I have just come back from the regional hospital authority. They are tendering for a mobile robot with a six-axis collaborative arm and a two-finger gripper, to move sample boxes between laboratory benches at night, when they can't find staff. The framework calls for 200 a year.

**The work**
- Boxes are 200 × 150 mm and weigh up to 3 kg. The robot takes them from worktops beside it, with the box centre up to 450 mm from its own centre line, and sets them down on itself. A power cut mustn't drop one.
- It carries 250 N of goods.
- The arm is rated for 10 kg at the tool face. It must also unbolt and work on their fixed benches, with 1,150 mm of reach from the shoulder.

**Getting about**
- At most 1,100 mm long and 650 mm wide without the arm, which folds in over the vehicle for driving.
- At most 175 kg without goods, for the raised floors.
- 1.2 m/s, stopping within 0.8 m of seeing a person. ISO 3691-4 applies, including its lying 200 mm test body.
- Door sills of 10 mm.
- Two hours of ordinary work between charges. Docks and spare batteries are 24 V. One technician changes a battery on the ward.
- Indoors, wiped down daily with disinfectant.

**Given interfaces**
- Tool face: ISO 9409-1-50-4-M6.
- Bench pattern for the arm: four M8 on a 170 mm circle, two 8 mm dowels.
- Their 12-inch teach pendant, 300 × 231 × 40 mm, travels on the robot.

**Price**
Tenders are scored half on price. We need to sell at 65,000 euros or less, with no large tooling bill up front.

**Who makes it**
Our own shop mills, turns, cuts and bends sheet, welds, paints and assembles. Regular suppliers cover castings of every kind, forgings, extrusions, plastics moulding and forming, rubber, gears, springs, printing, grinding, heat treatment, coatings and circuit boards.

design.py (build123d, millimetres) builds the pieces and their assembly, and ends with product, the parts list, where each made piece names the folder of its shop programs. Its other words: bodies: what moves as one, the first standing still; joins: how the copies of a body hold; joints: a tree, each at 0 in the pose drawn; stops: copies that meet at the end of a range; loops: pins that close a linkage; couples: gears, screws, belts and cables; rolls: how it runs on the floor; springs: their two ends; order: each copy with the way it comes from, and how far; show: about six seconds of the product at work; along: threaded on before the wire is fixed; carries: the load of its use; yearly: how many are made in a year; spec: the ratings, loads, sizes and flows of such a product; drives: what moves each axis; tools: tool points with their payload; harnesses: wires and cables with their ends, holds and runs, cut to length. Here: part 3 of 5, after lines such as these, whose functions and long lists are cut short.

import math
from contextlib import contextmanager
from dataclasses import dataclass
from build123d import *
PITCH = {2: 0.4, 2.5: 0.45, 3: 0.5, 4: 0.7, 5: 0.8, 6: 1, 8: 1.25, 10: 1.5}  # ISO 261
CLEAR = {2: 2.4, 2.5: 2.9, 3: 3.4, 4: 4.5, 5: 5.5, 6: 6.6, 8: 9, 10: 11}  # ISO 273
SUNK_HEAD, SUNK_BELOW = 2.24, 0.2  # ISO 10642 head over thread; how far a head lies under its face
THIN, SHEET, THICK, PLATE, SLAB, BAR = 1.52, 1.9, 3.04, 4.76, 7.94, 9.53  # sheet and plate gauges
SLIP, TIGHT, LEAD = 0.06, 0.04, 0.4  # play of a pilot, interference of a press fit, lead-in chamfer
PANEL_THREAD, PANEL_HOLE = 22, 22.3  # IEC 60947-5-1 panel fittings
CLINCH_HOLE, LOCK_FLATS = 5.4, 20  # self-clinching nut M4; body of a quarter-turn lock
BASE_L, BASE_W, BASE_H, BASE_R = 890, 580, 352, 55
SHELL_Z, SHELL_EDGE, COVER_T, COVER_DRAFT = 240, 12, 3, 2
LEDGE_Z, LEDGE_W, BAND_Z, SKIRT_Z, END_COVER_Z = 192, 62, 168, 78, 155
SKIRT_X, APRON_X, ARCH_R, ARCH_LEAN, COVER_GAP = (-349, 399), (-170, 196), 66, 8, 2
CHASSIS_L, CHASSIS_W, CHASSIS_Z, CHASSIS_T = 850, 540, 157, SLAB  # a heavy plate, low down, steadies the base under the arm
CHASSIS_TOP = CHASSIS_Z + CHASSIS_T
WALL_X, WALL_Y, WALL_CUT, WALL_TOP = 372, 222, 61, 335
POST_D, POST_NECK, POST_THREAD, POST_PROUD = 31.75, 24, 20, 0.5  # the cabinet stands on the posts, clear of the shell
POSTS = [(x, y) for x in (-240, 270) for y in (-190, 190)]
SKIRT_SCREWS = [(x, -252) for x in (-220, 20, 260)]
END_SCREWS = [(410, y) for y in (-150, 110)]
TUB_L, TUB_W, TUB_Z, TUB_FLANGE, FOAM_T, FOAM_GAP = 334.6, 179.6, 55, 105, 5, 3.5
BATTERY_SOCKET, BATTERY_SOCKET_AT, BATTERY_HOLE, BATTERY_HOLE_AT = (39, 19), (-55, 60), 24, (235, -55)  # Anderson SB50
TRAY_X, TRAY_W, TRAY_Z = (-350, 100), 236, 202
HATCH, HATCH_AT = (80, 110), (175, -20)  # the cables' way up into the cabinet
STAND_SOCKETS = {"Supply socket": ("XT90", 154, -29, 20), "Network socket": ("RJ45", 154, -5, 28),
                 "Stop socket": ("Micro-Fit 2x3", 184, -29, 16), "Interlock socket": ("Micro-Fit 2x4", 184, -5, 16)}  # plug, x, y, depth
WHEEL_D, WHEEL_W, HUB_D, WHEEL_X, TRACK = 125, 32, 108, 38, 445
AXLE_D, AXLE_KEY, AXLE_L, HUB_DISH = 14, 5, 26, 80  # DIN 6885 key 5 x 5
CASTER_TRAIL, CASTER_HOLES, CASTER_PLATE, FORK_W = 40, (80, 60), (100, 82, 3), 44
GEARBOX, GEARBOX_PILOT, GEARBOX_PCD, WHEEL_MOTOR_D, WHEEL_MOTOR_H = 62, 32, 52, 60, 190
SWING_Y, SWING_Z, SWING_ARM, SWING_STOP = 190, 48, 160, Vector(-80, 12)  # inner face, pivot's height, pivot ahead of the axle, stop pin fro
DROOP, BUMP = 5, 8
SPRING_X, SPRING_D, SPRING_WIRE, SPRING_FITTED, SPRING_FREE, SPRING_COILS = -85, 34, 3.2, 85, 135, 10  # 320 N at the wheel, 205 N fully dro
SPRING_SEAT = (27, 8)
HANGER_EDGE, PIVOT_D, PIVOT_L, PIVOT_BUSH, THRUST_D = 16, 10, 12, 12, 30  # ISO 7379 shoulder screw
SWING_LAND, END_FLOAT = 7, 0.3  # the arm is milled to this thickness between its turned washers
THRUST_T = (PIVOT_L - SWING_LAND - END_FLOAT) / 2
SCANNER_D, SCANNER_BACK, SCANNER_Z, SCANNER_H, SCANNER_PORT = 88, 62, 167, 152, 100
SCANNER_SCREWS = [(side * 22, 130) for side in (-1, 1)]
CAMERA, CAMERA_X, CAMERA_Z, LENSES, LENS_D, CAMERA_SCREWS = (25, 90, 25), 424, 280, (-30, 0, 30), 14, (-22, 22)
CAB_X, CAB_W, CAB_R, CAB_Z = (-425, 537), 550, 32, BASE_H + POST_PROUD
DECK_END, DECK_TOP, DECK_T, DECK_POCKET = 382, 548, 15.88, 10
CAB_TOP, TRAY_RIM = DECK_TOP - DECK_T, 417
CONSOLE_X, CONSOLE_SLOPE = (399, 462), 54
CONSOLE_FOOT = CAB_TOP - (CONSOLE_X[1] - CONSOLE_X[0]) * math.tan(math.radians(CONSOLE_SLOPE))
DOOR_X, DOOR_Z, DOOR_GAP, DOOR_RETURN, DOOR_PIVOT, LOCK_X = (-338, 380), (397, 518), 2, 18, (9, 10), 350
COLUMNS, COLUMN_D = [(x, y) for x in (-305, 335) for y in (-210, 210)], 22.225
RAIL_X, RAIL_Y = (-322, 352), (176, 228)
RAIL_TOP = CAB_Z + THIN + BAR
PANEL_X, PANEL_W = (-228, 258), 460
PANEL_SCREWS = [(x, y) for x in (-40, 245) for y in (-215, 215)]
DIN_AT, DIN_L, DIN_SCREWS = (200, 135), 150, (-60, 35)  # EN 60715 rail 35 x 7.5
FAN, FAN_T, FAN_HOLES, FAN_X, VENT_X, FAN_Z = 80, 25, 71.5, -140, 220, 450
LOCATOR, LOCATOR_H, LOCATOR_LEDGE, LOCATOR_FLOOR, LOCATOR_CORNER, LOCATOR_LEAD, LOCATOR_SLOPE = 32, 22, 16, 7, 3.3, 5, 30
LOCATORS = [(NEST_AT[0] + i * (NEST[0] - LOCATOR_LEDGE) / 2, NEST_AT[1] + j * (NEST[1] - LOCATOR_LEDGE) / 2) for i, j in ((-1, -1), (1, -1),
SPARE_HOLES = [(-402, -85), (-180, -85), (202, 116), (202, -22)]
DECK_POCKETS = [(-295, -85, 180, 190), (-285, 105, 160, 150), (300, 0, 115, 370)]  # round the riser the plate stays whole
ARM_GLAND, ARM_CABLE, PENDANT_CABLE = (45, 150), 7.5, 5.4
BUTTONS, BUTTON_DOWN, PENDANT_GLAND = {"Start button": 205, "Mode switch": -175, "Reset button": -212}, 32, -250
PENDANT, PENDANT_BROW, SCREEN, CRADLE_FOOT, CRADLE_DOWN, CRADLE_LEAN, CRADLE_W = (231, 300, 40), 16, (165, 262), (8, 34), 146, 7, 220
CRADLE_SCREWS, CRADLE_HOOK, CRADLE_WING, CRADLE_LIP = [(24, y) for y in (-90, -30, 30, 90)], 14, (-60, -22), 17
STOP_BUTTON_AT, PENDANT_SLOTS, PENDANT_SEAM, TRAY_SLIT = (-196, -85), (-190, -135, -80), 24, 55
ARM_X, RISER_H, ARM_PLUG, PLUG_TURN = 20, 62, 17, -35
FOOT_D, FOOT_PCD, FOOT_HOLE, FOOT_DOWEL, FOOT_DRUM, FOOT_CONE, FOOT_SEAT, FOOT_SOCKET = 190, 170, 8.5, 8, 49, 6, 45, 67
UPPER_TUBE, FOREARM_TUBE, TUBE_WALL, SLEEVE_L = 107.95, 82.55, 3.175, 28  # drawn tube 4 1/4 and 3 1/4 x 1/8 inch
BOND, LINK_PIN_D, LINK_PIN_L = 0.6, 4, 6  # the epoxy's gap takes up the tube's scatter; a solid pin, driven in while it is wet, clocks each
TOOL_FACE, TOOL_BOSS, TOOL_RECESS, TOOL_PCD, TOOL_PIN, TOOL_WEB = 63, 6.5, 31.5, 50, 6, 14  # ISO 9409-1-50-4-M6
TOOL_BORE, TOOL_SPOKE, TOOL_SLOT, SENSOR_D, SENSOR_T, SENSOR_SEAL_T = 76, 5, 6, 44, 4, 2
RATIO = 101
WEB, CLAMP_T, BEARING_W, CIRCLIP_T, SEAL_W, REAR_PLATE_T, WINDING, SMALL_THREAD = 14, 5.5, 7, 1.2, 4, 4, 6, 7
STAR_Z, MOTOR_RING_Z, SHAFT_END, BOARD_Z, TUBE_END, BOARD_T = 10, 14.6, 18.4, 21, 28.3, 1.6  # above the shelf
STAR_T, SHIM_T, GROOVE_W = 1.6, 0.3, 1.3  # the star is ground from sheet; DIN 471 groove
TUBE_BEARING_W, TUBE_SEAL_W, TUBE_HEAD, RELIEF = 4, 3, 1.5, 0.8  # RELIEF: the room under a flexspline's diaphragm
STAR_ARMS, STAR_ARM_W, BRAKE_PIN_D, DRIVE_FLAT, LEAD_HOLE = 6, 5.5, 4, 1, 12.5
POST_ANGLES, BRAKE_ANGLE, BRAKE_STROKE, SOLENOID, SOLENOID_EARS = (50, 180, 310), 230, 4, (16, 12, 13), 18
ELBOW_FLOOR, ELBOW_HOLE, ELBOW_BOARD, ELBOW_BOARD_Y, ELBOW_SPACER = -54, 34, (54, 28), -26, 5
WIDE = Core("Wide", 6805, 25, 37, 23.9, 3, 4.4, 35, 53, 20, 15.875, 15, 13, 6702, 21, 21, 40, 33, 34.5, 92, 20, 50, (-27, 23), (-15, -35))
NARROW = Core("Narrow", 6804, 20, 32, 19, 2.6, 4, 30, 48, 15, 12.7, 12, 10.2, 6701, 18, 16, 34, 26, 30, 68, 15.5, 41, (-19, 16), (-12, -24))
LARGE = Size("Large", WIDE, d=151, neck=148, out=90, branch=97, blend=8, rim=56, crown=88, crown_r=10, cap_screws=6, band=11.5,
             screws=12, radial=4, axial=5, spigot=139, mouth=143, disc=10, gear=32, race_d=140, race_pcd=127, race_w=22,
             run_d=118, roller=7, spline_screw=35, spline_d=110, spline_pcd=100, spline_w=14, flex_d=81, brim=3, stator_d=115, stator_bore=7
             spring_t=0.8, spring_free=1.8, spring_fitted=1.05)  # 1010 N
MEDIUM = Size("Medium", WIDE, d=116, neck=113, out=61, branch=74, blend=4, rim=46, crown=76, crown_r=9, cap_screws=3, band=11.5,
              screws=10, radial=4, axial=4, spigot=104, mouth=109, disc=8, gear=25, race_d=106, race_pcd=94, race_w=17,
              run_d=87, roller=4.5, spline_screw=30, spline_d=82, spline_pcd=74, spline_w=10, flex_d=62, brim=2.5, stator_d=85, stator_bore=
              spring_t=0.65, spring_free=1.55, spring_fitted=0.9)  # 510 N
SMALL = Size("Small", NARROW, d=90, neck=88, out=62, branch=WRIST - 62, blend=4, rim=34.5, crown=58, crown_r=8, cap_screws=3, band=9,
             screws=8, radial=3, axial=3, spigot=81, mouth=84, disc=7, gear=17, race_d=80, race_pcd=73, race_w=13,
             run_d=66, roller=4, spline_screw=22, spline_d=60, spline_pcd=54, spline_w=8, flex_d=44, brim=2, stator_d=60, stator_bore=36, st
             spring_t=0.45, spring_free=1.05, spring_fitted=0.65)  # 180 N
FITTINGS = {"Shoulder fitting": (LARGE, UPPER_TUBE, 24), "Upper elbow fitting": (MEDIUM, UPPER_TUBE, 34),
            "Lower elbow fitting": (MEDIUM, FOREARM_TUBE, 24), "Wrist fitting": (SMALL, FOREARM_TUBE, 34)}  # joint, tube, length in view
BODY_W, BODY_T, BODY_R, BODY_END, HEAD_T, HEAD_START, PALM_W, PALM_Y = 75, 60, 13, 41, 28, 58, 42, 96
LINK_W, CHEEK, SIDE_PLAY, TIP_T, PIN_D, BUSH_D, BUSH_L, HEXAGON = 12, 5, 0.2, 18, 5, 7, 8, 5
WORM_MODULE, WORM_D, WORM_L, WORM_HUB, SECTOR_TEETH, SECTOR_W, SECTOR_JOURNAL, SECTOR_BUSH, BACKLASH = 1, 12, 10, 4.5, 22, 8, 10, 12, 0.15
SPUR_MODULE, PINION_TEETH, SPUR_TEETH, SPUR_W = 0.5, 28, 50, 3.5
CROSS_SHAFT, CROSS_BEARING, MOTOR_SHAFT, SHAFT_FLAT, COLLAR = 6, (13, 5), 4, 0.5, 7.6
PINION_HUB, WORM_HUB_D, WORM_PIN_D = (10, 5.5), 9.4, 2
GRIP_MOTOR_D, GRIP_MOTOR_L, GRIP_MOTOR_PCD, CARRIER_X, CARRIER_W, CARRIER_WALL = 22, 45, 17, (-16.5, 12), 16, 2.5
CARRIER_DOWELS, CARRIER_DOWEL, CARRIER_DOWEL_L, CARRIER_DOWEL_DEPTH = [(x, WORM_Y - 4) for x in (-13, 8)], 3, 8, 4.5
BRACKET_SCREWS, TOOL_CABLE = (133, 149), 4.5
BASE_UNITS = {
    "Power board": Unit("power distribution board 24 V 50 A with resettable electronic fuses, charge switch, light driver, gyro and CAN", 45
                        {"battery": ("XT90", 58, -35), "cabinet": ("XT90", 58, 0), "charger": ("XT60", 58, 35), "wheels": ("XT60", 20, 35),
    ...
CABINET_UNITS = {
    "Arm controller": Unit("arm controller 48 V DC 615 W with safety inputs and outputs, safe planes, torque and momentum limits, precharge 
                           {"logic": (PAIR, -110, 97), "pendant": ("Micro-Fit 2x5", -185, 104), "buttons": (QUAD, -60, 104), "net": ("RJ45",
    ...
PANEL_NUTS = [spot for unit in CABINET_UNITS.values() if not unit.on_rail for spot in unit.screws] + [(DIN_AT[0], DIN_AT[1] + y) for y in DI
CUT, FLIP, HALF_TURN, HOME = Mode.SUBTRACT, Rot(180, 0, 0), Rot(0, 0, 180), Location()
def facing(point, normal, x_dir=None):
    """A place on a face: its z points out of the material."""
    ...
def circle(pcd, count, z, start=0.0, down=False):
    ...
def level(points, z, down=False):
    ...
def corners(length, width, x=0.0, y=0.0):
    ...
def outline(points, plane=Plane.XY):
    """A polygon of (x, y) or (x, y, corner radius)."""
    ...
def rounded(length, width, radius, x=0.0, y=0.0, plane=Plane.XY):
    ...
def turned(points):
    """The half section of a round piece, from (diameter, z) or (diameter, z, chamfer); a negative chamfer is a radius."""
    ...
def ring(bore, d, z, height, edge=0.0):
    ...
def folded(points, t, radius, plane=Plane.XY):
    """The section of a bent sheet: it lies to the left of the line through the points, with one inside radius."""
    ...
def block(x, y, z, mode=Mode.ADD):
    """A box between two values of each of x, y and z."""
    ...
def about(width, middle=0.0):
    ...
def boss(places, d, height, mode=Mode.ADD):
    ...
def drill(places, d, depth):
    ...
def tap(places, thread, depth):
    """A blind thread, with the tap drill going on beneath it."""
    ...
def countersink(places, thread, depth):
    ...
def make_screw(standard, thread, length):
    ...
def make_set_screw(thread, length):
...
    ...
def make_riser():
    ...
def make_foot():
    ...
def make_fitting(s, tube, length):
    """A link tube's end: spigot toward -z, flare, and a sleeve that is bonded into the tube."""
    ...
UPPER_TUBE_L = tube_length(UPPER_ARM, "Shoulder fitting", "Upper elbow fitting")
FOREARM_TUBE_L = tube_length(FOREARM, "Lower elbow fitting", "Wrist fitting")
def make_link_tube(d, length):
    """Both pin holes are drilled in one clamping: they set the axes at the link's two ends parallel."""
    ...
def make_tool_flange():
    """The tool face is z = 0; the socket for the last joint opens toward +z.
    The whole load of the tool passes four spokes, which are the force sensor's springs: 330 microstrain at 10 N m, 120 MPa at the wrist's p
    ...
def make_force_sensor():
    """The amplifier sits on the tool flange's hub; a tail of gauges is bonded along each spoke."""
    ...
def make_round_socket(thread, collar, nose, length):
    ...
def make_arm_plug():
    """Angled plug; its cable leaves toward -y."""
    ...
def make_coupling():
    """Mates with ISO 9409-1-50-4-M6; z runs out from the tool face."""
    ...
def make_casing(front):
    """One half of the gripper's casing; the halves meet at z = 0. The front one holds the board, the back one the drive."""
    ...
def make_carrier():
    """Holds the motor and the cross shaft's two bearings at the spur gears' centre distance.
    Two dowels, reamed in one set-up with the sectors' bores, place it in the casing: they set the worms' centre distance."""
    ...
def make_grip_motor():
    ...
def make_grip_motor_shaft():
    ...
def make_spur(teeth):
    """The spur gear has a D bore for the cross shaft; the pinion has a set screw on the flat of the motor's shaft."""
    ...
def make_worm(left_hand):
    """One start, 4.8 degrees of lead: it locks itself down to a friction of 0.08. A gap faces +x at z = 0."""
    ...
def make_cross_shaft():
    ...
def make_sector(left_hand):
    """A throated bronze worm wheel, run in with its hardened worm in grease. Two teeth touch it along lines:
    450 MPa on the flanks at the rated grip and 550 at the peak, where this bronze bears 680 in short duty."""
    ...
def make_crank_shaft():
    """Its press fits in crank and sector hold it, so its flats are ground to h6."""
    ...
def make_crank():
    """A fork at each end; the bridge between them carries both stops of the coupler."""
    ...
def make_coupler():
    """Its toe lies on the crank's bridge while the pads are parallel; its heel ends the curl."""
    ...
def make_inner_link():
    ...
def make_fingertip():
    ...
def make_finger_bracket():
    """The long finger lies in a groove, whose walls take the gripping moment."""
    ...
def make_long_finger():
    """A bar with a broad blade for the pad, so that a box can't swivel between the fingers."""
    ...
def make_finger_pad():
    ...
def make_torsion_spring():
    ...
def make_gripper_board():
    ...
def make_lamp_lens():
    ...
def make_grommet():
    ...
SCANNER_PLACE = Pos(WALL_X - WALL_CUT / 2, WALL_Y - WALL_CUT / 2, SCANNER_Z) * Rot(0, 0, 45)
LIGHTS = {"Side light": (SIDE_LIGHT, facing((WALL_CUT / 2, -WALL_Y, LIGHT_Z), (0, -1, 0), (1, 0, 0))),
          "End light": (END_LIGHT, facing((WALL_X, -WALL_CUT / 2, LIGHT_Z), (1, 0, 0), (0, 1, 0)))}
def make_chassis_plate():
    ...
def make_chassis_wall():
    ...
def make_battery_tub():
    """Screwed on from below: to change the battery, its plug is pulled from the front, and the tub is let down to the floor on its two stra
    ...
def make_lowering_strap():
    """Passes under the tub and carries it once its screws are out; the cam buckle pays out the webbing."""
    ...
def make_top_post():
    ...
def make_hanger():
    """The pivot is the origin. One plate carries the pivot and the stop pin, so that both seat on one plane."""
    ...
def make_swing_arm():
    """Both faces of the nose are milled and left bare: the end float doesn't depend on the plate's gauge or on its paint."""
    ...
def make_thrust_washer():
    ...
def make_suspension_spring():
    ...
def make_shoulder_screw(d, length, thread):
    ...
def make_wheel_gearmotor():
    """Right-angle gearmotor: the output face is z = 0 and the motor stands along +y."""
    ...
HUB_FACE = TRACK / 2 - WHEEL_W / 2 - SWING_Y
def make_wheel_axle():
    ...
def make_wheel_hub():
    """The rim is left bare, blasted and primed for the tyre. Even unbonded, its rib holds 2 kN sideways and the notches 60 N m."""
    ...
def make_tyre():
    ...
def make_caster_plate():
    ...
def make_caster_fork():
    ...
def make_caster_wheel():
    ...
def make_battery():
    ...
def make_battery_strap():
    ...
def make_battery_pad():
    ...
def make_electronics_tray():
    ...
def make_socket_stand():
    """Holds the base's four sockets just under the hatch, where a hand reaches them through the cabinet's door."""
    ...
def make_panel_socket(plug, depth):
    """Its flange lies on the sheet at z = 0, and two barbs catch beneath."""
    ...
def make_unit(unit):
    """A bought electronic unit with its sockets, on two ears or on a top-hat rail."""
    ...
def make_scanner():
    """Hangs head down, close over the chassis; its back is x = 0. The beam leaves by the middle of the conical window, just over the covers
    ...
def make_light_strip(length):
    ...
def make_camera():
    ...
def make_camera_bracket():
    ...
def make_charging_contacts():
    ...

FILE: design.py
def make_panel_switch(knob_d, knob_h, depth):
    with BuildPart() as switch:
        revolve(turned([(0, -depth), (PANEL_THREAD - 2, -depth, 1), (PANEL_THREAD - 2, -14), (PANEL_THREAD, -14), (PANEL_THREAD, 0), (29, 0), (29, 5, 1.5),
                        (knob_d, 5), (knob_d, knob_h, -2), (0, knob_h)]))
    return switch.part


def make_cover_form(low, high, edge, inset=0.0, trim=0.0):
    """The base's outline between two heights, drafted and rounded on top; with inset, the tool that a cover is formed over."""
    with BuildPart() as form:
        less = inset - trim * math.tan(math.radians(COVER_DRAFT))
        extrude(rounded(BASE_L - 2 * less, BASE_W - 2 * less, BASE_R - less, plane=Plane.XY.offset(low - trim)), high - low - inset + trim, taper=COVER_DRAFT)
        fillet(form.faces().sort_by(Axis.Z)[-1].edges(), edge - inset)
    return form.part


def lens_holes():
    return [facing((BASE_L / 2, y, CAMERA_Z + CAMERA[2] / 2), (1, 0, 0)) for y in LENSES]


def make_upper_shell():
    with BuildPart() as shell:
        add(make_cover_form(SHELL_Z, BASE_H, SHELL_EDGE))
        add(make_cover_form(SHELL_Z, BASE_H, SHELL_EDGE, COVER_T), mode=CUT)
        drill(level(POSTS, BASE_H), POST_NECK + 1, COVER_T)
        extrude(rounded(*HATCH, 12, *HATCH_AT, Plane.XY.offset(BASE_H)), -COVER_T, mode=CUT)
        drill(lens_holes(), LENS_D, 3 * COVER_T)
    return shell.part


END_COVER_EDGE = 7


def end_cover_waste():
    eye, inner, start, short = (SCANNER_PLACE * Pos(SCANNER_BACK, 0)).position, WALL_X + 4, -SKIRT_X[0], SKIRT_X[1] + COVER_GAP
    with BuildSketch(Plane.XY.offset(END_COVER_Z)) as waste:
        add(outline([(start, -BASE_W / 2 - 1), (short, -BASE_W / 2 - 1), (short, -WALL_Y, 8), (inner, -WALL_Y), (inner, eye.Y), (start, eye.Y)]))
        with Locations((eye.X, eye.Y)):
            Circle(SCANNER_D / 2 + 1)
            Rectangle(eye.X - start, SCANNER_D + 2, align=(Align.MAX, Align.CENTER))
    return waste.sketch


def make_end_cover():
    """Wraps one end of the base, with a long return under the scanner and a short one at the other corner."""
    with BuildPart() as cover:
        add(make_cover_form(END_COVER_Z, LEDGE_Z, END_COVER_EDGE))
        add(make_cover_form(END_COVER_Z, LEDGE_Z, END_COVER_EDGE, COVER_T), mode=CUT)
        split(bisect_by=Plane.YZ.offset(COVER_GAP - SKIRT_X[0]))
        extrude(end_cover_waste(), LEDGE_Z - END_COVER_Z, mode=CUT)
        drill(level(END_SCREWS, LEDGE_Z), CLEAR[5], COVER_T)
    return cover.part


def make_side_skirt():
    (x0, x1), (a0, a1), side = SKIRT_X, APRON_X, -BASE_W / 2
    with BuildPart() as skirt:
        extrude(folded([(side + LEDGE_W, LEDGE_Z), (side, LEDGE_Z), (side, SKIRT_Z)], COVER_T, 4, Plane.YZ.offset(x0)), x1 - x0)
        extrude(outline([(x0, BASE_H), (x0, BAND_Z, 3), (a0 - ARCH_LEAN, BAND_Z, ARCH_R), (a0, SKIRT_Z, 6), (a1, SKIRT_Z, 6), (a1 + ARCH_LEAN, BAND_Z, ARCH_R),
                         (x1, BAND_Z, 3), (x1, BASE_H)], Plane.XZ), BASE_W, mode=Mode.INTERSECT)
        extrude(outline([(x0, side + 20), (x0 + 26, side + LEDGE_W), (x0, side + LEDGE_W)], Plane.XY.offset(LEDGE_Z)), -COVER_T, mode=CUT)
        drill(level(SKIRT_SCREWS, LEDGE_Z), CLEAR[5], COVER_T)
    return skirt.part


# ================================================================ cabinet
CONSOLE = Pos(CONSOLE_X[0], 0, CAB_TOP) * Rot(0, CONSOLE_SLOPE, 0)  # x runs down the slope
DOOR_HINGE = (DOOR_X[0] + DOOR_GAP + DOOR_PIVOT[0], DOOR_PIVOT[1] - CAB_W / 2)
DOOR_SWING = 2 * math.degrees(math.atan((DOOR_PIVOT[0] + DOOR_GAP) / DOOR_PIVOT[1]))
LOCK_PLACE = facing((LOCK_X, -CAB_W / 2, sum(DOOR_Z) / 2), (0, -1, 0), (1, 0, 0))
FAN_PLACE = facing((FAN_X, CAB_W / 2, FAN_Z), (0, 1, 0), (1, 0, 0))


def make_cabinet_floor():
    with BuildPart() as floor:
        extrude(rounded(CAB_X[1] - CAB_X[0] - 2 * THIN, CAB_W - 2 * THIN, CAB_R - THIN + 0.5, sum(CAB_X) / 2), THIN)
        extrude(rounded(PANEL_X[1] - PANEL_X[0] - 20, 2 * RAIL_Y[0] - 20, 20, sum(PANEL_X) / 2), THIN, mode=CUT)
        drill(level(POSTS, THIN), CLEAR[10], THIN)
    return floor.part


def make_cabinet_skin(door_side):
    """Half of the cabinet's wall; at the front it drops along the console and runs on round the pendant's tray."""
    (x0, x1), y = CAB_X, -CAB_W / 2 if door_side else CAB_W / 2
    plan = [(x0, 0), (x0, y), (x1, y), (x1, 0)]
    with BuildPart() as skin:
        extrude(folded(plan if door_side else plan[::-1], THIN, CAB_R - THIN, Plane.XY.offset(CAB_Z)), CAB_TOP - CAB_Z)
        extrude(outline([(CONSOLE_X[0], CAB_TOP), (CONSOLE_X[1], CONSOLE_FOOT, 4), (CONSOLE_X[1], TRAY_RIM, 4), (x1 + 1, TRAY_RIM), (x1 + 1, CAB_TOP)], Plane.XZ), CAB_W, both=True, mode=CUT)
        block((CONSOLE_X[1] - TRAY_SLIT, CONSOLE_X[1] - 4), about(CAB_W), about(1.6, TRAY_RIM), CUT)
        if door_side:
            extrude(rounded(DOOR_X[1] - DOOR_X[0], DOOR_Z[1] - DOOR_Z[0], 1, sum(DOOR_X) / 2, sum(DOOR_Z) / 2, Plane.XZ), CAB_W, mode=CUT)
        else:
            with BuildSketch(Plane.XZ):
                with Locations((FAN_X, FAN_Z), (VENT_X, FAN_Z)), GridLocations(0, 9, 1, 7):
                    SlotOverall(60, 5)
            extrude(amount=-CAB_W, mode=CUT)
            drill([FAN_PLACE * p for p in level(corners(FAN_HOLES, FAN_HOLES), 0)], CLEAR[4], THIN)
    return skin.part


def make_console():
    side = [(CONSOLE_X[1], CAB_Z + THIN), (CONSOLE_X[1], CONSOLE_FOOT), (CONSOLE_X[0], CAB_TOP), (DECK_END - 12, CAB_TOP)]
    with BuildPart() as console:
        extrude(folded(side, THIN, 2, Plane.XZ), CAB_W / 2 - THIN, both=True)
        drill([CONSOLE * Pos(BUTTON_DOWN, y) for y in BUTTONS.values()], PANEL_HOLE, THIN)
        drill([CONSOLE * Pos(BUTTON_DOWN + 20, PENDANT_GLAND)], 16.3, THIN)
        drill([CONSOLE * p for p in level(CRADLE_SCREWS, 0)], CLEAR[4], THIN)
    return console.part


CRADLE_BED = Pos(CRADLE_DOWN, 0) * Rot(0, CRADLE_LEAN, 0) * Pos(-SHEET, 0, SHEET)  # where the pendant's lower edge lies


def make_cradle():
    """The pendant slides in from above. A wing folds round each of its sides, so that it can neither slip sideways nor tip out."""
    with BuildPart() as cradle:
        rise, lip = (CRADLE_DOWN - CRADLE_FOOT[1]) * math.tan(math.radians(CRADLE_LEAN)), PENDANT[2] + 2 * SHEET + 1
        hook = [tuple(Vector(CRADLE_DOWN, 0) + Vector(x, lip).rotate(Axis.Z, -CRADLE_LEAN))[:2] for x in (0, -CRADLE_HOOK)]
        side = [(CRADLE_FOOT[0], 0), (CRADLE_FOOT[1], 0), (CRADLE_FOOT[1], rise), (CRADLE_DOWN, 0), *hook]
        extrude(folded(side, SHEET, 2, Plane.XZ), CRADLE_W / 2, both=True)
        outside = PENDANT[1] / 2 + 1 + SHEET
        wing = [(outside, -SHEET), (outside, lip - SHEET), (PENDANT[1] / 2 - CRADLE_LIP, lip - SHEET)]
        across = Plane(CRADLE_BED * Location(Plane.YZ.offset(CRADLE_WING[0])))
        extrude(folded([*[(-y, z) for y, z in wing[::-1]], *wing], SHEET, 2, across), CRADLE_WING[1] - CRADLE_WING[0])
        drill(level(CRADLE_SCREWS, SHEET), CLEAR[4], SHEET)
    return cradle.part


def make_frame_rail():
    with BuildPart() as rail:
        extrude(rounded(RAIL_X[1] - RAIL_X[0], RAIL_Y[1] - RAIL_Y[0], 5, sum(RAIL_X) / 2, sum(RAIL_Y) / 2), BAR)
        drill(level([p for p in POSTS if p[1] > 0], BAR), CLEAR[10], BAR)
        drill(level([p for p in PANEL_SCREWS if p[1] > 0], BAR), 4, BAR)
        nuts = [(x, abs(y)) for x, y in (CABINET_UNITS[name].screws[0] for name in ("Arm controller", "Converter"))]
        drill(level(nuts, BAR), CLEAR[10], BAR)  # room for the panel's clinch nuts
    return rail.part


def make_frame_column():
    with BuildPart() as column:
        revolve(ring(0, COLUMN_D, 0, CAB_TOP - RAIL_TOP, 0.8))
        tap([Pos(0, 0, CAB_TOP - RAIL_TOP)], 8, POST_THREAD)
    return column.part


def lock_section(play, plane=Plane.XY):
    """Four flats keep the lock's body from turning in the door."""
    with BuildSketch(plane) as section:
        Circle((PANEL_THREAD + play) / 2)
        Rectangle(LOCK_FLATS + play, LOCK_FLATS + play, mode=Mode.INTERSECT)
    return section.sketch


def make_door():
    (z0, z1), face = (DOOR_Z[0] + DOOR_GAP, DOOR_Z[1] - DOOR_GAP), -CAB_W / 2
    with BuildPart() as door:
        extrude(folded([(face + DOOR_RETURN, z1), (face, z1), (face, z0), (face + DOOR_RETURN, z0)], THIN, 1.5, Plane.YZ.offset(DOOR_X[0] + DOOR_GAP)), DOOR_X[1] - DOOR_X[0] - 2 * DOOR_GAP)
        drill([Pos(*DOOR_HINGE, z1)], 5.2, z1 - z0)
        extrude(lock_section(PANEL_HOLE - PANEL_THREAD, Plane(LOCK_PLACE)), -THIN, mode=CUT)
    return door.part


def make_door_lug():
    with BuildPart() as lug:
        extrude(outline([(-14, THIN - DOOR_PIVOT[1]), (14, THIN - DOOR_PIVOT[1]), (14, 10, 6), (-14, 10, 6)]), PLATE)
        drill([Pos(0, 0, PLATE)], 4, PLATE)
    return lug.part


def make_door_stop():
    """Welded behind the opening's edge"""
    with BuildPart() as stop:
        extrude(rounded(24, 20, 2), SHEET)
    return stop.part


def make_lock_body():
    with BuildPart() as body:
        extrude(rounded(26, 26, 7).rotate(Axis.Z, 45), 4)
        chamfer(body.faces().sort_by(Axis.Z)[-1].edges(), 1.5)
        extrude(lock_section(0), -12)
        drill([Pos(0, 0, 4)], 14.1, 16)
    return body.part


def make_lock_barrel():
    with BuildPart() as barrel:
        revolve(ring(0, 14, -12.5, 16.5))
        block(about(8), about(8), (-14.4, -12.5))
        block(about(2), about(9), (0, 4), CUT)
        drill([Pos(0, 0, -14.4) * FLIP], 4, 10)
    return barrel.part


def make_lock_cam():
    reach = DOOR_X[1] - LOCK_X + 10
    with BuildPart() as cam:
        extrude(folded([(-9, -14.5), (21, -14.5), (25, -THIN - 2.5), (reach, -THIN - 2.5)], 2, 1, Plane.XZ), 8, both=True)
        block(about(8.05), about(8.05), (-15, -12), CUT)
    return cam.part


def make_mounting_panel():
    with BuildPart() as panel:
        extrude(rounded(PANEL_X[1] - PANEL_X[0], PANEL_W, 6, sum(PANEL_X) / 2), THICK)
        extrude(rounded(*HATCH, 12, *HATCH_AT), THICK, mode=CUT)
        drill(level(PANEL_SCREWS, THICK), CLEAR[4], THICK)
        drill(level(PANEL_NUTS, THICK), CLINCH_HOLE, THICK)
    return panel.part


def make_edge_trim():
    with BuildPart() as trim:
        extrude(rounded(HATCH[0] + 10, HATCH[1] + 10, 17, plane=Plane.XY.offset(-1.5)), THICK + 3)
        extrude(rounded(HATCH[0] + 10, HATCH[1] + 10, 17), THICK, mode=CUT)
        extrude(rounded(*HATCH, 12), THICK)
        extrude(rounded(HATCH[0] - 3, HATCH[1] - 3, 10.5), 2 * THICK, both=True, mode=CUT)
    return trim.part


def make_din_rail():
    with BuildPart() as rail:
        extrude(folded([(-17.5, 6.5), (-13.5, 6.5), (-13.5, 0), (13.5, 0), (13.5, 6.5), (17.5, 6.5)], 1, 0.8, Plane.XZ), DIN_L / 2, both=True)
        drill(level([(0, y) for y in DIN_SCREWS], 1), CLEAR[4], 1)
    return rail.part


def make_fan():
    with BuildPart() as fan:
        with BuildSketch():
            RectangleRounded(FAN, FAN, 4)
            Circle(FAN / 2 - 2, mode=CUT)
            Circle(15)
            with PolarLocations(26, 7):
                Rectangle(25, 6)
        extrude(amount=-FAN_T)
        drill(level(corners(FAN_HOLES, FAN_HOLES), 0), 4, FAN_T)
    return fan.part

def make_deck():
    with BuildPart() as deck:
        extrude(outline([(CAB_X[0], -CAB_W / 2, CAB_R), (DECK_END, -CAB_W / 2, 6), (DECK_END, CAB_W / 2, 6), (CAB_X[0], CAB_W / 2, CAB_R)]), DECK_T)
        for x, y, length, width in DECK_POCKETS:
            extrude(rounded(length, width, 15, x, y), DECK_POCKET, mode=CUT)
        countersink(level(COLUMNS, DECK_T), 8, DECK_T)
        drill([Pos(ARM_X, 0) * p for p in circle(FOOT_PCD, 4, DECK_T, 45)], CLEAR[8], DECK_T)
        drill(level(LOCATORS, DECK_T), 5, DECK_T)
        drill(level(SPARE_HOLES, DECK_T), 6, DECK_T)
        drill(level([ARM_GLAND], DECK_T), 16, DECK_T)
    return deck.part


LOCATOR_FUNNEL = LOCATOR_LEAD / math.tan(math.radians(LOCATOR_SLOPE))


def make_locator():
    """A corner of the nest that holds a box on the deck; its sloping walls lead the box in."""
    middle, far = (LOCATOR_LEDGE - LOCATOR) / 2, LOCATOR - LOCATOR_LEDGE / 2
    with BuildPart() as locator:
        extrude(rounded(LOCATOR, LOCATOR, 2, middle, middle), LOCATOR_H)
        extrude(rounded(2 * LOCATOR, 2 * LOCATOR, LOCATOR_CORNER, far, far, Plane.XY.offset(LOCATOR_FLOOR)), LOCATOR_H, mode=CUT)
        extrude(rounded(2 * LOCATOR, 2 * LOCATOR, LOCATOR_CORNER, far, far, Plane.XY.offset(LOCATOR_H - LOCATOR_FUNNEL)), LOCATOR_H, taper=-LOCATOR_SLOPE, mode=CUT)
        countersink([Pos(0, 0, LOCATOR_FLOOR)], 5, LOCATOR_FLOOR)
    return locator.part


def make_pendant():
    """The lower edge is x = 0, and the brow with the stop button lies toward -x."""
    height, width, t = PENDANT
    half = [(0, width / 2, 20), (PENDANT_BROW - height, width / 2, 20), (-height, width / 4, 120)]
    with BuildPart() as pendant:
        plan = outline([*half, *[(x, -y, r) for x, y, r in half[::-1]]])
        extrude(plan, t)
        fillet(pendant.edges().filter_by(Plane.XY), 8)
        with BuildSketch(Plane.XY.offset(PENDANT_SEAM)):
            Rectangle(3 * height, 2 * width)
            add(offset(plan, -0.8, mode=Mode.PRIVATE), mode=CUT)
        extrude(amount=0.8, mode=CUT)
        for x in PENDANT_SLOTS:
            block(about(5, x), about(12, -width / 2), (10, PENDANT_SEAM - 2), CUT)
        extrude(rounded(*SCREEN, 3, -18 - SCREEN[0] / 2, plane=Plane.XY.offset(t)), -3, mode=CUT)
        boss([Pos(25 - height, 0, t)], 14, 1.5)
    return pendant.part


def make_pendant_screen():
    with BuildPart() as screen:
        extrude(rounded(SCREEN[0] - 3, SCREEN[1] - 3, 2), 2)
    return screen.part


def make_stop_button():
    with BuildPart() as button:
        revolve(turned([(0, 0), (22, 0), (22, 7), (33, 7), (33, 17, -5), (0, 17)]))
    return button.part


# ================================================================ the list of pieces
AL, AL_SHEET, AL_CAST, STEEL, DC01, ALLOY = "aluminium 6061-T6", "aluminium 5052-H32", "aluminium A356", "mild steel S235", "steel DC01", "alloy steel 42CrMo4"
CASE_STEEL = "case-hardening steel 16MnCr5"
GREY, BLUE, WHITE, BLACK = "#66676a paint", "#86b2dc plastic", "#e6e9ee paint", "#1e1e22 anodised aluminium"
PIECES, SHAPES = {}, {}


def made(name, material, finish, *shape, **more):
    PIECES[name], SHAPES[name] = {"folder": name.lower().replace(" ", "_"), "material": material, "finish": finish, **more}, shape


def bought(name, what, *shape, **more):
    PIECES[name], SHAPES[name] = {"bought": what, **more}, shape
    return name


def threads(places, d, depth, male=False, pitch=None):
    return [{"male": male, "d": d, "pitch": pitch or PITCH[d], "from": p.position, "to": (p * Pos(0, 0, -depth)).position} for p in places]


def ball_bearing(name, number, bore, d, width, what=None, **more):
    split_d, what = bore + 0.32 * (d - bore), what or f"BEARING {number}"
    bought(f"{name} inner ring", what, make_ring, bore, split_d, width, 0.2, **more)
    bought(f"{name} outer ring", what, make_sealed_ring, split_d + 0.3, bore + 0.72 * (d - bore), d, width, **more)


for c in (WIDE, NARROW):
    made(f"{c.name} clamp plate", AL, "aluminium", make_clamp_plate, c)
    made(f"{c.name} brake star", "steel C45", "blackened steel", make_brake_star, c)
    made(f"{c.name} friction ring", "phosphor bronze", "bronze", make_friction_ring, c)
    made(f"{c.name} drive board", "FR4", "green plastic", make_drive_board, c)
    ball_bearing(f"{c.name} bearing", c.bearing, c.journal, c.bearing_d, BEARING_W)
    bought(f"{c.name} circlip", f"circlip DIN 471 {c.journal} x 1.2", make_circlip, c, material="spring steel", finish="blackened steel", flexible=True)
    bought(f"{c.name} shaft seal", f"shaft seal {c.journal} x {c.seal_d} x 4", make_ring, c.journal - 0.1, c.seal_d + 0.1, SEAL_W, 0.3, material="rubber NBR", finish="black rubber")
    ball_bearing(f"{c.name} tube bearing", c.tube_bearing, c.tube, c.tube_bearing_d, TUBE_BEARING_W, f"thin-section ball bearing {c.tube_bearing}-2RS, {c.tube} x {c.tube_bearing_d} x {TUBE_BEARING_W}",
                 material="bearing steel 100Cr6", finish="steel")
    bought(f"{c.name} tube seal", f"shaft seal {c.tube} x {c.tube_seal_d} x {TUBE_SEAL_W}", make_ring, c.tube - 0.1, c.tube_seal_d + 0.1, TUBE_SEAL_W, 0.3, material="rubber NBR", finish="black rubber")
    bought(f"{c.name} brake shim", f"shim ring {c.journal} x {c.journal + 6}, from a set of 0.1 to 0.6", make_ring, c.journal + 0.1, c.journal + 6, SHIM_T, material="spring steel", finish="steel")
    bought(f"{c.name} wire guard", f"flanged cable bush for a {c.tube_bore} bore", make_wire_guard, c, material="PA6", finish="white plastic")
    for name, bore in (("motor", c.journal), ("output", c.tube)):
        bought(f"{c.name} {name} encoder ring", f"magnetic nonius ring {c.ring_d}, 32 pole pairs, on a {bore} hub", make_encoder_ring, c, name == "motor",
               material="stainless steel 430", finish="dark grey paint", threads=threads([ring_screw(c, name == "motor") * Pos(0, 0, 4)], 2, 4))

WINDINGS = {LARGE: (3.9, 1070, 2900), MEDIUM: (1.8, 440, 1400), SMALL: (0.5, 220, 620)}  # motor's rated N m and grams, reducer's grams
for s, (torque, motor_g, gear_g) in WINDINGS.items():
    motor, reducer, roller = f"frameless servo motor {s.stator_d} mm 48 V {torque} Nm", f"strain wave reducer size {s.gear}, {RATIO}:1, hat type", f"crossed roller bearing {s.race_d} x {s.race_w}, {s.roller} mm rollers"
    steel = dict(material=ALLOY, finish="steel")
    made(f"{s.name} housing", AL_CAST, GREY, make_housing, s)
    made(f"{s.name} cap", "PC-ABS", BLUE, make_cap, s)
    made(f"{s.name} gasket", "rubber EPDM", "black rubber", make_gasket, s)
    made(f"{s.name} band", "rubber EPDM", "black rubber", make_band, s)
    made(f"{s.name} slide ring", "acetal (POM)", "black plastic", make_slide_ring, s)
    made(f"{s.name} output flange", "aluminium 7075-T6", "aluminium", make_output_flange, s)
    made(f"{s.name} cable tube", ALLOY, "steel", make_cable_tube, s)
    made(f"{s.name} rotor shaft", ALLOY, "steel", make_rotor_shaft, s)
    made(f"{s.name} bearing plate", AL, "aluminium", make_bearing_plate, s)
    bought(f"{s.name} stator", motor, make_stator, s, material="electrical steel M270-35A", finish="copper", grams=round(0.72 * motor_g))
    bought(f"{s.name} rotor", motor, make_ring, s.core.shoulder + SLIP, s.stator_bore - 1, s.stator_l - 2 * WINDING, 0.3, material=STEEL, finish="blackened steel", grams=round(0.28 * motor_g))
    bought(f"{s.name} circular spline", reducer, make_circular_spline, s, **steel, grams=round(0.15 * gear_g))
    bought(f"{s.name} flexspline", reducer, make_flexspline, s, **steel, grams=round(0.08 * gear_g))
    bought(f"{s.name} wave generator", reducer, make_wave_generator, s, **steel, grams=round(0.12 * gear_g))
    bought(f"{s.name} inner race", roller, make_inner_race, s, **steel, grams=round(0.25 * gear_g))
    bought(f"{s.name} outer race", roller, make_outer_race, s, **steel, grams=round(0.25 * gear_g), threads=threads(circle(s.race_pcd, s.screws, s.race_z, down=True), s.axial, race_thread(s)))
    bought(f"{s.name} disc spring", f"disc spring {s.core.spring_d} x {s.core.journal + 0.3} x {s.spring_t}, {s.spring_free} free, to order", make_disc_spring, s, material="spring steel", finish="blackened steel", flexible=True)
    bought(f"{s.name} output seal", f"ORING {s.mouth - 2.5}x1.5", make_o_ring, s.mouth - 2.5, 1.5)

SOLENOID_NAME = "brake solenoid 48 V 3 W with sprung pin, 4 mm stroke"
bought("Brake solenoid", SOLENOID_NAME, make_solenoid, material=STEEL, finish="zinc steel", grams=16)
bought("Brake pin", SOLENOID_NAME, make_ring, 0, BRAKE_PIN_D, SOLENOID[0] - 1, LEAD, material="tool steel O1", finish="steel", grams=2)
bought("Lead grommet", "flanged cable grommet 10.5 x 12.5 x 4", make_flanged_grommet, material="rubber", finish="black rubber")
bought("Board spacer", "spacer sleeve 3.2 x 6 x 17", make_ring, 3.2, 6, BOARD_Z - REAR_PLATE_T, material="brass C360", finish="brass")
bought("Ring screw", "ISO4026 M2x4", make_set_screw, 2, 4)
made("Elbow housing", AL_CAST, GREY, make_elbow_housing)
made("Elbow board", "FR4", "green plastic", make_elbow_board)
bought("Elbow spacer", f"spacer sleeve 3.2 x 6 x {ELBOW_SPACER}", make_ring, 3.2, 6, ELBOW_SPACER, material="brass C360", finish="brass")
made("Riser", AL, "aluminium", make_riser)
made("Foot", AL, "aluminium", make_foot)
for name, sizes in FITTINGS.items():
    made(name, AL, "aluminium", make_fitting, *sizes)
made("Upper arm tube", AL, "aluminium", make_link_tube, UPPER_TUBE, UPPER_TUBE_L)
made("Forearm tube", AL, "aluminium", make_link_tube, FOREARM_TUBE, FOREARM_TUBE_L)
bought("Link pin", "grooved pin DIN 1473 4 x 6", make_ring, 0, LINK_PIN_D + 2 * TIGHT, LINK_PIN_L, 0.3, material="stainless steel 304", finish="steel")
made("Tool flange", AL, "aluminium", make_tool_flange)
made("Sensor seal", "rubber EPDM", "black rubber", make_ring, TOOL_FACE, TOOL_BORE, SENSOR_SEAL_T)
bought("Force sensor", "silicon strain gauge set with six-axis amplifier, 100 N 10 Nm, and 24 V tool supply", make_force_sensor, finish="green plastic", grams=14)
bought("Tool socket", "panel socket M8 8-pin", make_round_socket, 8, 10, 8, 8, material="brass C360", finish="nickel", grams=6, threads=threads([HOME], 8, 7, True, 1))
bought("Arm socket", "panel socket M17 7-pin, 14 A a pin", make_round_socket, 16, 18.5, ARM_PLUG, 13, material="brass C360", finish="nickel", grams=28,
       threads=threads([HOME], 16, 7, True, 1.5) + threads([Pos(0, 0, 13)], ARM_PLUG, 9, True, 1))
bought("Arm plug", "screened angled plug M17 7-pin, 14 A a pin", make_arm_plug, finish="nickel", grams=60, threads=threads([Pos(0, 0, 13)], ARM_PLUG, 9, pitch=1))
bought("Foot dowel", "ISO2338 8x20", make_ring, 0, FOOT_DOWEL, 20, 0.8)
bought("Tool dowel", "ISO2338 6x14", make_ring, 0, TOOL_PIN, 14, 0.6)

GRIP_MOTOR = "flat brushless motor 22 x 19, 24 V 30 W, with Hall sensors and planetary gearbox 21:1, 0.5 Nm, 0.9 Nm peak"
made("Coupling", AL, BLACK, make_coupling)
made("Front casing", AL, BLACK, make_casing, True)
made("Back casing", AL, BLACK, make_casing, False)
made("Drive carrier", AL, "aluminium", make_carrier)
made("Cross shaft", ALLOY, "steel", make_cross_shaft)
made("Pinion", ALLOY, "steel", make_spur, PINION_TEETH)
made("Spur gear", ALLOY, "steel", make_spur, SPUR_TEETH)
for hand in ("Right", "Left"):
    made(f"{hand} worm", CASE_STEEL, "steel", make_worm, hand == "Left")
    made(f"{hand} sector", "phosphor bronze", "bronze", make_sector, hand == "Left")
made("Crank shaft", ALLOY, "blackened steel", make_crank_shaft)
for name, shape in (("Crank", make_crank), ("Coupler", make_coupler), ("Inner link", make_inner_link), ("Fingertip", make_fingertip)):
    made(name, "aluminium 7075-T6", BLACK, shape)
made("Finger bracket", AL, "#6a6c6e anodised aluminium", make_finger_bracket)
made("Long finger", AL, "#55575a anodised aluminium", make_long_finger)
made("Finger pad", "rubber NBR", "black rubber", make_finger_pad)
made("Gripper board", "FR4", "green plastic", make_gripper_board)
ball_bearing("Cross shaft bearing", 686, CROSS_SHAFT, *CROSS_BEARING)
bought("Grip motor", GRIP_MOTOR, make_grip_motor, finish="steel", grams=95, threads=threads(circle(GRIP_MOTOR_PCD, 2, 0), 2, 5))
bought("Grip motor shaft", GRIP_MOTOR, make_grip_motor_shaft, material="steel C45", finish="steel", grams=2)
bought("Carrier dowel", f"ISO2338 {CARRIER_DOWEL}x{CARRIER_DOWEL_L}", make_ring, 0, CARRIER_DOWEL, CARRIER_DOWEL_L, 0.3)
bought("Set screw", "ISO4026 M3x4", make_set_screw, 3, 4)
bought("Worm pin", "spring pin ISO 8752 2 x 10", make_ring, 0, WORM_PIN_D + TIGHT, 10, 0.2, material="spring steel", finish="blackened steel")
for name, length in (("Long", 40), ("Short", HEAD_T)):
    bought(f"{name} pivot pin", f"hardened dowel pin ISO 8734 5 h6 x {length}", make_ring, 0, PIN_D, length, 0.5, material="bearing steel 100Cr6", finish="steel")
for name, kind, bore, d, material, finish in (("Pivot", "PTFE-lined", PIN_D, BUSH_D, "phosphor bronze", "bronze"), ("Sector", "polymer", SECTOR_JOURNAL, SECTOR_BUSH, "acetal (POM)", "black plastic")):
    bought(f"{name} bush", f"{kind} plain bush ISO 3547 {bore} x {d} x {BUSH_L}", make_ring, bore + SLIP / 2 + TIGHT, d + TIGHT, BUSH_L, 0.2, material=material, finish=finish)
bought("Finger spring", "torsion spring 0.8 x 6, 5 coils, wound 40 degrees from free", make_torsion_spring, material="spring steel", finish="steel", flexible=True)
bought("Lamp lens", "light pipe 6 mm", make_lamp_lens, material="PC", finish="#2a3cff plastic")
bought("Grommet", f"strain relief grommet {TOOL_CABLE} x 7", make_grommet, material="rubber", finish="black rubber")

CASTER, GEARMOTOR = "swivel caster 125 mm, 100 kg, plate 100 x 82", "right-angle geared motor 24 V 250 W, 15:1, 10 Nm, with encoder and brake"
CASTER_WHEEL = "caster wheel 125 x 32 with ball bearings and axle sleeve"
for name, shape in (("Chassis plate", make_chassis_plate), ("Chassis wall", make_chassis_wall), ("Battery tub", make_battery_tub), ("Top post", make_top_post),
                    ("Hanger", make_hanger), ("Swing arm", make_swing_arm), ("Battery strap", make_battery_strap), ("Camera bracket", make_camera_bracket),
                    ("Socket stand", make_socket_stand)):
    made(name, STEEL, "black paint", shape)
made("Suspension spring", "spring steel", "blackened steel", make_suspension_spring)
made("Thrust washer", "phosphor bronze", "bronze", make_thrust_washer)
made("Wheel hub", AL, BLACK, make_wheel_hub)
made("Tyre", "TPU", "#1c56c8 plastic", make_tyre)
made("Electronics tray", AL_SHEET, "aluminium", make_electronics_tray)
made("Upper shell", "ABS", "#eceef0 plastic", make_upper_shell)
made("Side skirt", "ABS", "#eceef0 plastic", make_side_skirt)
made("End cover", "ABS", "black plastic", make_end_cover)
bought("Shoulder screw", "shoulder screw ISO 7379 10 x 12 M8", make_shoulder_screw, PIVOT_D, PIVOT_L, 8, material=ALLOY, finish="blackened steel", threads=threads([HOME], 8, 9.6, True))
bought("Swing bush", f"plain bush 10 x 12 x {SWING_LAND}", make_ring, PIVOT_D + 0.04, PIVOT_BUSH + TIGHT, SWING_LAND, 0.2, material="sintered bronze", finish="bronze")
bought("Wheel gearmotor", GEARMOTOR, make_wheel_gearmotor, finish="black paint", grams=3000, threads=threads(circle(GEARBOX_PCD, 4, 0, 45), 5, 12))
bought("Wheel gearmotor shaft", GEARMOTOR, make_wheel_axle, material="steel C45", finish="steel", grams=140, threads=threads([Pos(0, 0, HUB_FACE + AXLE_L - 0.5)], 5, 14))
bought("Hub washer", "shaft end washer 5.5 x 25 x 3", make_ring, 5.5, 25, 3, material=STEEL, finish="zinc steel")
bought("Caster plate", CASTER, make_caster_plate, material=STEEL, finish="zinc steel", grams=300)
bought("Caster fork", CASTER, make_caster_fork, finish="#83868c plastic", grams=350)
bought("Caster wheel", CASTER_WHEEL, make_caster_wheel, material="PA6", finish="#8c8f94 plastic", grams=300)
bought("Axle sleeve", CASTER_WHEEL, make_ring, 8.1, 12, WHEEL_W + 4, material=STEEL, finish="zinc steel")
bought("Axle nut", "ISO7040 M8", make_nut, 8, 13, 6.8, 2.4)
bought("Spring seat", "spacer 10.5 x 27 x 8", make_ring, 10.5, *SPRING_SEAT, 1, material="PA6", finish="black plastic")
bought("Spring seat nut", "ISO4032 M10", make_nut, 10, 16, 8.4)
bought("Clinch nut", "CLINCH M4", make_clinch_nut)
bought("Wall grommet", "open grommet for a 16 hole in a 2 mm wall", make_open_grommet, 16, SHEET, material="rubber", finish="black rubber")
bought("Plate grommet", f"open grommet for a {BATTERY_HOLE} hole in an 8 mm wall", make_open_grommet, BATTERY_HOLE, CHASSIS_T, material="rubber", finish="black rubber")
bought("Battery", "lithium battery 24 V 40 Ah with protection circuit, thermistor and 50 A fuse", make_battery, finish="black plastic", grams=8000)
bought("Battery pad", "self-adhesive foam strip 30 x 5", make_battery_pad, material="foam", finish="black rubber")
bought("Lowering strap", "nylon webbing strap 25 mm with cam buckle", make_lowering_strap, material="PA6", finish="black plastic")
bought("Scanner", "safety laser scanner 24 V 8 W, 270 degrees", make_scanner, finish="black plastic", grams=1200, threads=threads([facing((0, y, z), (-1, 0, 0)) for y, z in SCANNER_SCREWS], 5, 10))
for name, (length, _) in LIGHTS.items():
    bought(name, f"LED light bar with diffuser 24 V 4 W, {length} long", make_light_strip, length, material="PC", finish="#ffd873 plastic", grams=length // 4)
bought("Camera", "USB depth camera 5 V 2 W", make_camera, finish="black plastic", grams=75, threads=threads(level([(0, y) for y in CAMERA_SCREWS], 0, True), 4, 8))
bought("Charging contacts", "two-pole charging collector 24 V 30 A", make_charging_contacts, finish="copper", grams=250)
bought("Isolator", "battery isolator switch 24 V 100 A", make_panel_switch, 26, 22, 40, finish="red plastic", grams=120, threads=threads([HOME], PANEL_THREAD, 14, True, 1))
bought("Panel nut", "panel nut M22 x 1", make_nut, PANEL_THREAD, 27, 4, material="brass C360", finish="nickel", threads=threads([Pos(0, 0, 4)], PANEL_THREAD, 4, pitch=1))
for name, length in (("Cover spacer", LEDGE_Z - COVER_T - CHASSIS_TOP), ("Tray spacer", TRAY_Z - CHASSIS_TOP)):
    bought(name, f"spacer sleeve 4.3 x 12 x {length:.0f}", make_ring, 4.3, 12, length, material=AL, finish="aluminium")
for name, (kind, _, _, depth) in STAND_SOCKETS.items():
    bought(name, f"snap-in panel socket {kind}", make_panel_socket, kind, depth, material="PA6", finish="black plastic")
for name, unit in {**BASE_UNITS, **CABINET_UNITS}.items():
    bought(name, unit.bought, make_unit, unit, finish=unit.finish, grams=unit.grams)

LOCK, TEACH = "quarter-turn cam lock 22 mm", "teach pendant with 12 inch touchscreen and stop button"
made("Door side skin", DC01, WHITE, make_cabinet_skin, True)
made("Fan side skin", DC01, WHITE, make_cabinet_skin, False)
for name, shape in (("Cabinet floor", make_cabinet_floor), ("Console", make_console), ("Door", make_door)):
    made(name, DC01, WHITE, shape)
for name, shape in (("Frame rail", make_frame_rail), ("Frame column", make_frame_column), ("Door lug", make_door_lug), ("Door stop", make_door_stop)):
    made(name, STEEL, WHITE, shape)
made("Cradle", STEEL, "black paint", make_cradle)
made("Mounting panel", AL_SHEET, "aluminium", make_mounting_panel)
made("Deck", AL, "aluminium", make_deck)
made("Locator", AL, "aluminium", make_locator)
bought("Door pivot", "shoulder screw 5 x 4 M4", make_shoulder_screw, 5, 4, 4, material="stainless steel 304", finish="stainless steel", threads=threads([HOME], 4, 4.8, True))
bought("Door washer", "NYLON M5", make_ring, 5.3, 10, 1)
bought("Edge trim", "edge protection strip for 3 mm sheet", make_edge_trim, material="rubber", finish="black rubber")
bought("Cradle nut", "ISO4032 M4", make_nut, 4, 7, 3.2)
bought("Lock body", LOCK, make_lock_body, material="zinc", finish="black paint", grams=25, threads=threads([HOME], PANEL_THREAD, 12, True, 1))
bought("Lock barrel", LOCK, make_lock_barrel, material="zinc", finish="blackened steel", grams=15, threads=threads([Pos(0, 0, -14.4) * FLIP], 4, 10))
bought("Lock cam", "cranked cam for a quarter-turn lock", make_lock_cam, material=STEEL, finish="zinc steel")
bought("DIN rail", "top-hat rail EN 60715 35 x 7.5", make_din_rail, material="galvanised steel DX51D", finish="zinc steel")
bought("Fan", "fan 80 x 25, 24 V 2 W", make_fan, finish="black plastic", grams=80, threads=threads(level(corners(FAN_HOLES, FAN_HOLES), 0), 4, FAN_T))
for name, finish in zip(BUTTONS, ("green plastic", "black plastic", "chrome")):
    bought(name, f"{name.lower()} 22 mm 24 V", make_panel_switch, 22, 15, 30, finish=finish, grams=30, threads=threads([HOME], PANEL_THREAD, 14, True, 1))
for name, cable in (("Pendant gland", PENDANT_CABLE), ("Cable gland", ARM_CABLE), ("Tool cable gland", TOOL_CABLE)):
    bought(name, f"cable gland M16 x 1.5 for {cable} mm cable", make_gland, 16, cable, material="PA6", finish="black plastic", threads=threads([HOME], 16, 8, True, 1.5))
bought("Tie mount", "adhesive cable tie mount 12.5 x 12.5", make_tie_mount, material="PA6", finish="white plastic")
bought("Gland nut", "gland nut M16 x 1.5", make_nut, 16, 19, 4, material="PA6", finish="black plastic", threads=threads([Pos(0, 0, 4)], 16, 4, pitch=1.5))
bought("Pendant", TEACH, make_pendant, material="PC-ABS", finish=BLUE, grams=1200)
bought("Pendant screen", TEACH, make_pendant_screen, material="glass", finish="black plastic", grams=370)
bought("Stop button", TEACH, make_stop_button, finish="red plastic", grams=30)


# ================================================================ places, bodies and order of assembly
PLACES, BODIES, JOINS, STEPS = {}, {"frame": []}, [], [[]]
JOINTS, STOPS, LOOPS, COUPLES, SPRINGS, DRIVES = [], [], [], [], [], []
ABOVE, BELOW = (0, 0, 1), (0, 0, -1)
SCREW_NAMES = {"ISO4762": "Cap screw", "ISO7380": "Button screw", "ISO10642": "Countersunk screw"}
CAP, BUTTON, SUNK = SCREW_NAMES  # all go in with medium thread locker; those through plastic covers have a nylon patch instead


def at(place, *point):
    return (place * Pos(*point)).position


def along(place, way=ABOVE):
    return at(place, *way) - place.position


def copy_of(piece, body, place, **joins):
    """One more copy of a piece on a body; joins are given as kind=other copy."""
    PLACES.setdefault(piece, []).append(place)
    name = f"{piece}-{len(PLACES[piece])}"
    BODIES.setdefault(body, []).append(name)
    JOINS.extend([name, other, kind] for kind, other in joins.items())
    return name


def step(names, way, travel=60, **more):
    STEPS[-1].append({"put": names, "from": way, "travel": travel, **more})


def fit(piece, body, place, way=ABOVE, travel=60, **joins):
    """Adds a copy and the step that brings it in from the side way, in the piece's own axes."""
    name = copy_of(piece, body, place, **joins)
    step([name], along(place, way), travel)
    return name


def stretch_on(piece, body, place, **joins):
    name = copy_of(piece, body, place, **joins)
    STEPS[-1].append({"put": [name], "in_place": "opened"})
    return name


def screw(standard, thread, length):
    return bought(f"{SCREW_NAMES[standard]} M{thread}x{length}", f"{standard} M{thread}x{length}", make_screw, standard, thread, length)


def screws(standard, thread, length, body, frame, seats, reach=10):
    piece = screw(standard, thread, length)
    places = [frame * seat * Pos(0, 0, -SUNK_BELOW * (standard == SUNK)) for seat in seats]
    names, by_way = [copy_of(piece, body, p) for p in places], {}
    for name, p in zip(names, places):
        by_way.setdefault(tuple(round(v, 5) + 0.0 for v in along(p)), []).append(name)
    for way, parallel in by_way.items():
        step(parallel, way, length + reach)
    return names


@contextmanager
def aside(name):
    """The steps inside are done on the bench, as a group."""
    STEPS.append([])
    yield
    group = {"group": name, "steps": STEPS.pop()}
    STEPS[-1].append(group)


def hinge(name, on, moves, place, limits=None, **more):
    JOINTS.append({"name": name, "type": "hinge", "on": on, "moves": moves, "at": place.position, "axis": along(place), **({"range": limits} if limits else {}), **more})


def fit_bearing(name, fixed, turning, place, way):
    rings = [copy_of(f"{name} outer ring", fixed, place), copy_of(f"{name} inner ring", turning, place)]
    step(rings, along(place, way))
    return rings[0]


def fit_unit(name, unit):
    fit(name, "frame", unit.place, travel=200)
    screws(CAP, 4, 8, "frame", HOME, level(unit.screws, unit.at[2] + 2))


def fit_with_nuts(piece, place, nuts, **joins):
    """A sheet whose clinch nuts are pressed in on the bench."""
    group = f"{piece.lower()} {len(PLACES.get(piece, ())) + 1}"
    with aside(group):
        sheet = fit(piece, "frame", place, **joins)
        for nut in nuts:
            fit("Clinch nut", "frame", place * nut, travel=10, press=sheet)
    step([f"@{group}"], ABOVE, 200)


def fit_round_corner(piece, body, place, lift, *then):
    STEPS[-1].append({"put": [copy_of(piece, body, place)], "path": [along(place) * lift, *then]})

def fit_in_panel(piece, place, t, then, nut="Panel nut"):
    fit(piece, "frame", place)
    fit_round_corner(nut, "frame", place * Pos(0, 0, -t) * FLIP, 42, then, (-60, 0, 0))


# ---------------------------------------------------------------- mobile base
PIVOT_X, HANGER_Y, BATTERY_PLACE = WHEEL_X + SWING_ARM, SWING_Y - (PIVOT_L - SLAB) / 2, Pos(0, 0, TUB_Z + SHEET)


def wheel_place(side):
    """On the gearbox's output face: z points outward along the axle, y up."""
    return facing((WHEEL_X, side * SWING_Y, WHEEL_D / 2), (0, side, 0), (-side, 0, 0))


def fit_drive_unit(name, side):
    arm, wheel, axle = f"{name} swing arm", f"{name} wheel", wheel_place(side)
    pivot, stop = (facing((PIVOT_X + p.X, side * HANGER_Y, SWING_Z + p.Y), (0, side, 0)) for p in (Vector(), SWING_STOP))
    seat = Pos(WHEEL_X + SPRING_X, side * (SWING_Y + SLAB / 2), CHASSIS_Z)
    fit("Spring seat", "frame", seat * FLIP)
    screws(CAP, 10, 25, "frame", seat, [FLIP * Pos(0, 0, SPRING_SEAT[1])])
    fit("Spring seat nut", "frame", seat * Pos(0, 0, CHASSIS_T), travel=200)
    spring = fit("Suspension spring", "frame", seat * Pos(0, 0, -SPRING_FITTED), BELOW)
    with aside(f"{name} drive"):
        lever = fit("Swing arm", arm, facing((WHEEL_X, seat.position.Y + SLAB / 2, WHEEL_D / 2), (0, -1, 0), (1, 0, 0)))
        fit("Swing bush", arm, pivot * Pos(0, 0, (PIVOT_L - SWING_LAND) / 2), press=lever)
        motor = [copy_of("Wheel gearmotor", arm, axle), copy_of("Wheel gearmotor shaft", wheel, axle)]
        step(motor, along(axle, BELOW))
        screws(CAP, 5, 16, arm, axle, circle(GEARBOX_PCD, 4, SLAB, 45))
    step([f"@{name} drive"], BELOW, 220)
    for z in (0, PIVOT_L - THRUST_T):
        step([copy_of("Thrust washer", "frame", p * Pos(0, 0, z)) for p in (pivot, stop)], BELOW)
    _, pin = (fit("Shoulder screw", "frame", p, travel=30) for p in (pivot, stop))
    with aside(wheel):
        hub = fit("Wheel hub", wheel, axle * Pos(0, 0, HUB_FACE))
        fit("Tyre", wheel, axle * Pos(0, 0, HUB_FACE), overmould=hub)
    step([f"@{wheel}"], along(axle))
    fit("Hub washer", wheel, axle * Pos(0, 0, HUB_FACE + AXLE_L))
    screws(BUTTON, 5, 12, wheel, axle, [Pos(0, 0, HUB_FACE + AXLE_L + 3)])
    hinge(f"{name} suspension", "frame", arm, facing(pivot.position, (0, 1, 0)), [-DROOP, BUMP])  # on a level floor it stands between its stops; it drops into dips and rises over sills
    hinge(wheel, arm, wheel, facing(axle.position, (0, 1, 0)))
    STOPS.extend({"joint": f"{name} suspension", "at": end, "between": [lever, pin]} for end in (-DROOP, BUMP))
    SPRINGS.append({"copy": spring, "from": ["frame", seat.position], "to": [arm, at(seat, 0, 0, -SPRING_FITTED)]})
    DRIVES.append({"joint": wheel, "by": motor, "rated": 10, "peak": 20, "speed": round(math.degrees(1200 / (WHEEL_D / 2))), "brake": True})  # the controller's limit; the motors allow 1.5 m/s


def fit_caster(number, top):
    fork, wheel, axle = f"caster {number}", f"caster wheel {number}", top * facing((-CASTER_TRAIL, 0, WHEEL_D / 2 - CHASSIS_Z), (0, top.position.Y, 0))
    with aside(fork):
        step([copy_of("Caster plate", "frame", top), copy_of("Caster fork", fork, top)], ABOVE)
        step([copy_of("Caster wheel", wheel, axle), copy_of("Axle sleeve", fork, axle * Pos(0, 0, -WHEEL_W / 2 - 2))], BELOW, 120)
        screws(BUTTON, 8, 55, fork, axle, [Pos(0, 0, FORK_W / 2)])
        fit("Axle nut", fork, axle * FLIP * Pos(0, 0, FORK_W / 2))
    step([f"@{fork}"], BELOW)
    for seat in level(corners(*CASTER_HOLES), -CASTER_PLATE[2], True):
        fit_round_corner(screw(CAP, 8, 12), "frame", top * seat, 14, (0, seat.position.Y / 2, 0), (0, 0, -CHASSIS_Z))
    hinge(fork, "frame", fork, top)
    hinge(wheel, fork, wheel, facing(axle.position, (0, 1, 0)))


def fit_cover(piece, half, spots, way):
    step([copy_of("Cover spacer", "frame", half * p) for p in level(spots, CHASSIS_TOP)], ABOVE, 2)
    fit(piece, "frame", half, way, 120)
    screws(BUTTON, 4, 35, "frame", half, level(spots, LEDGE_Z))
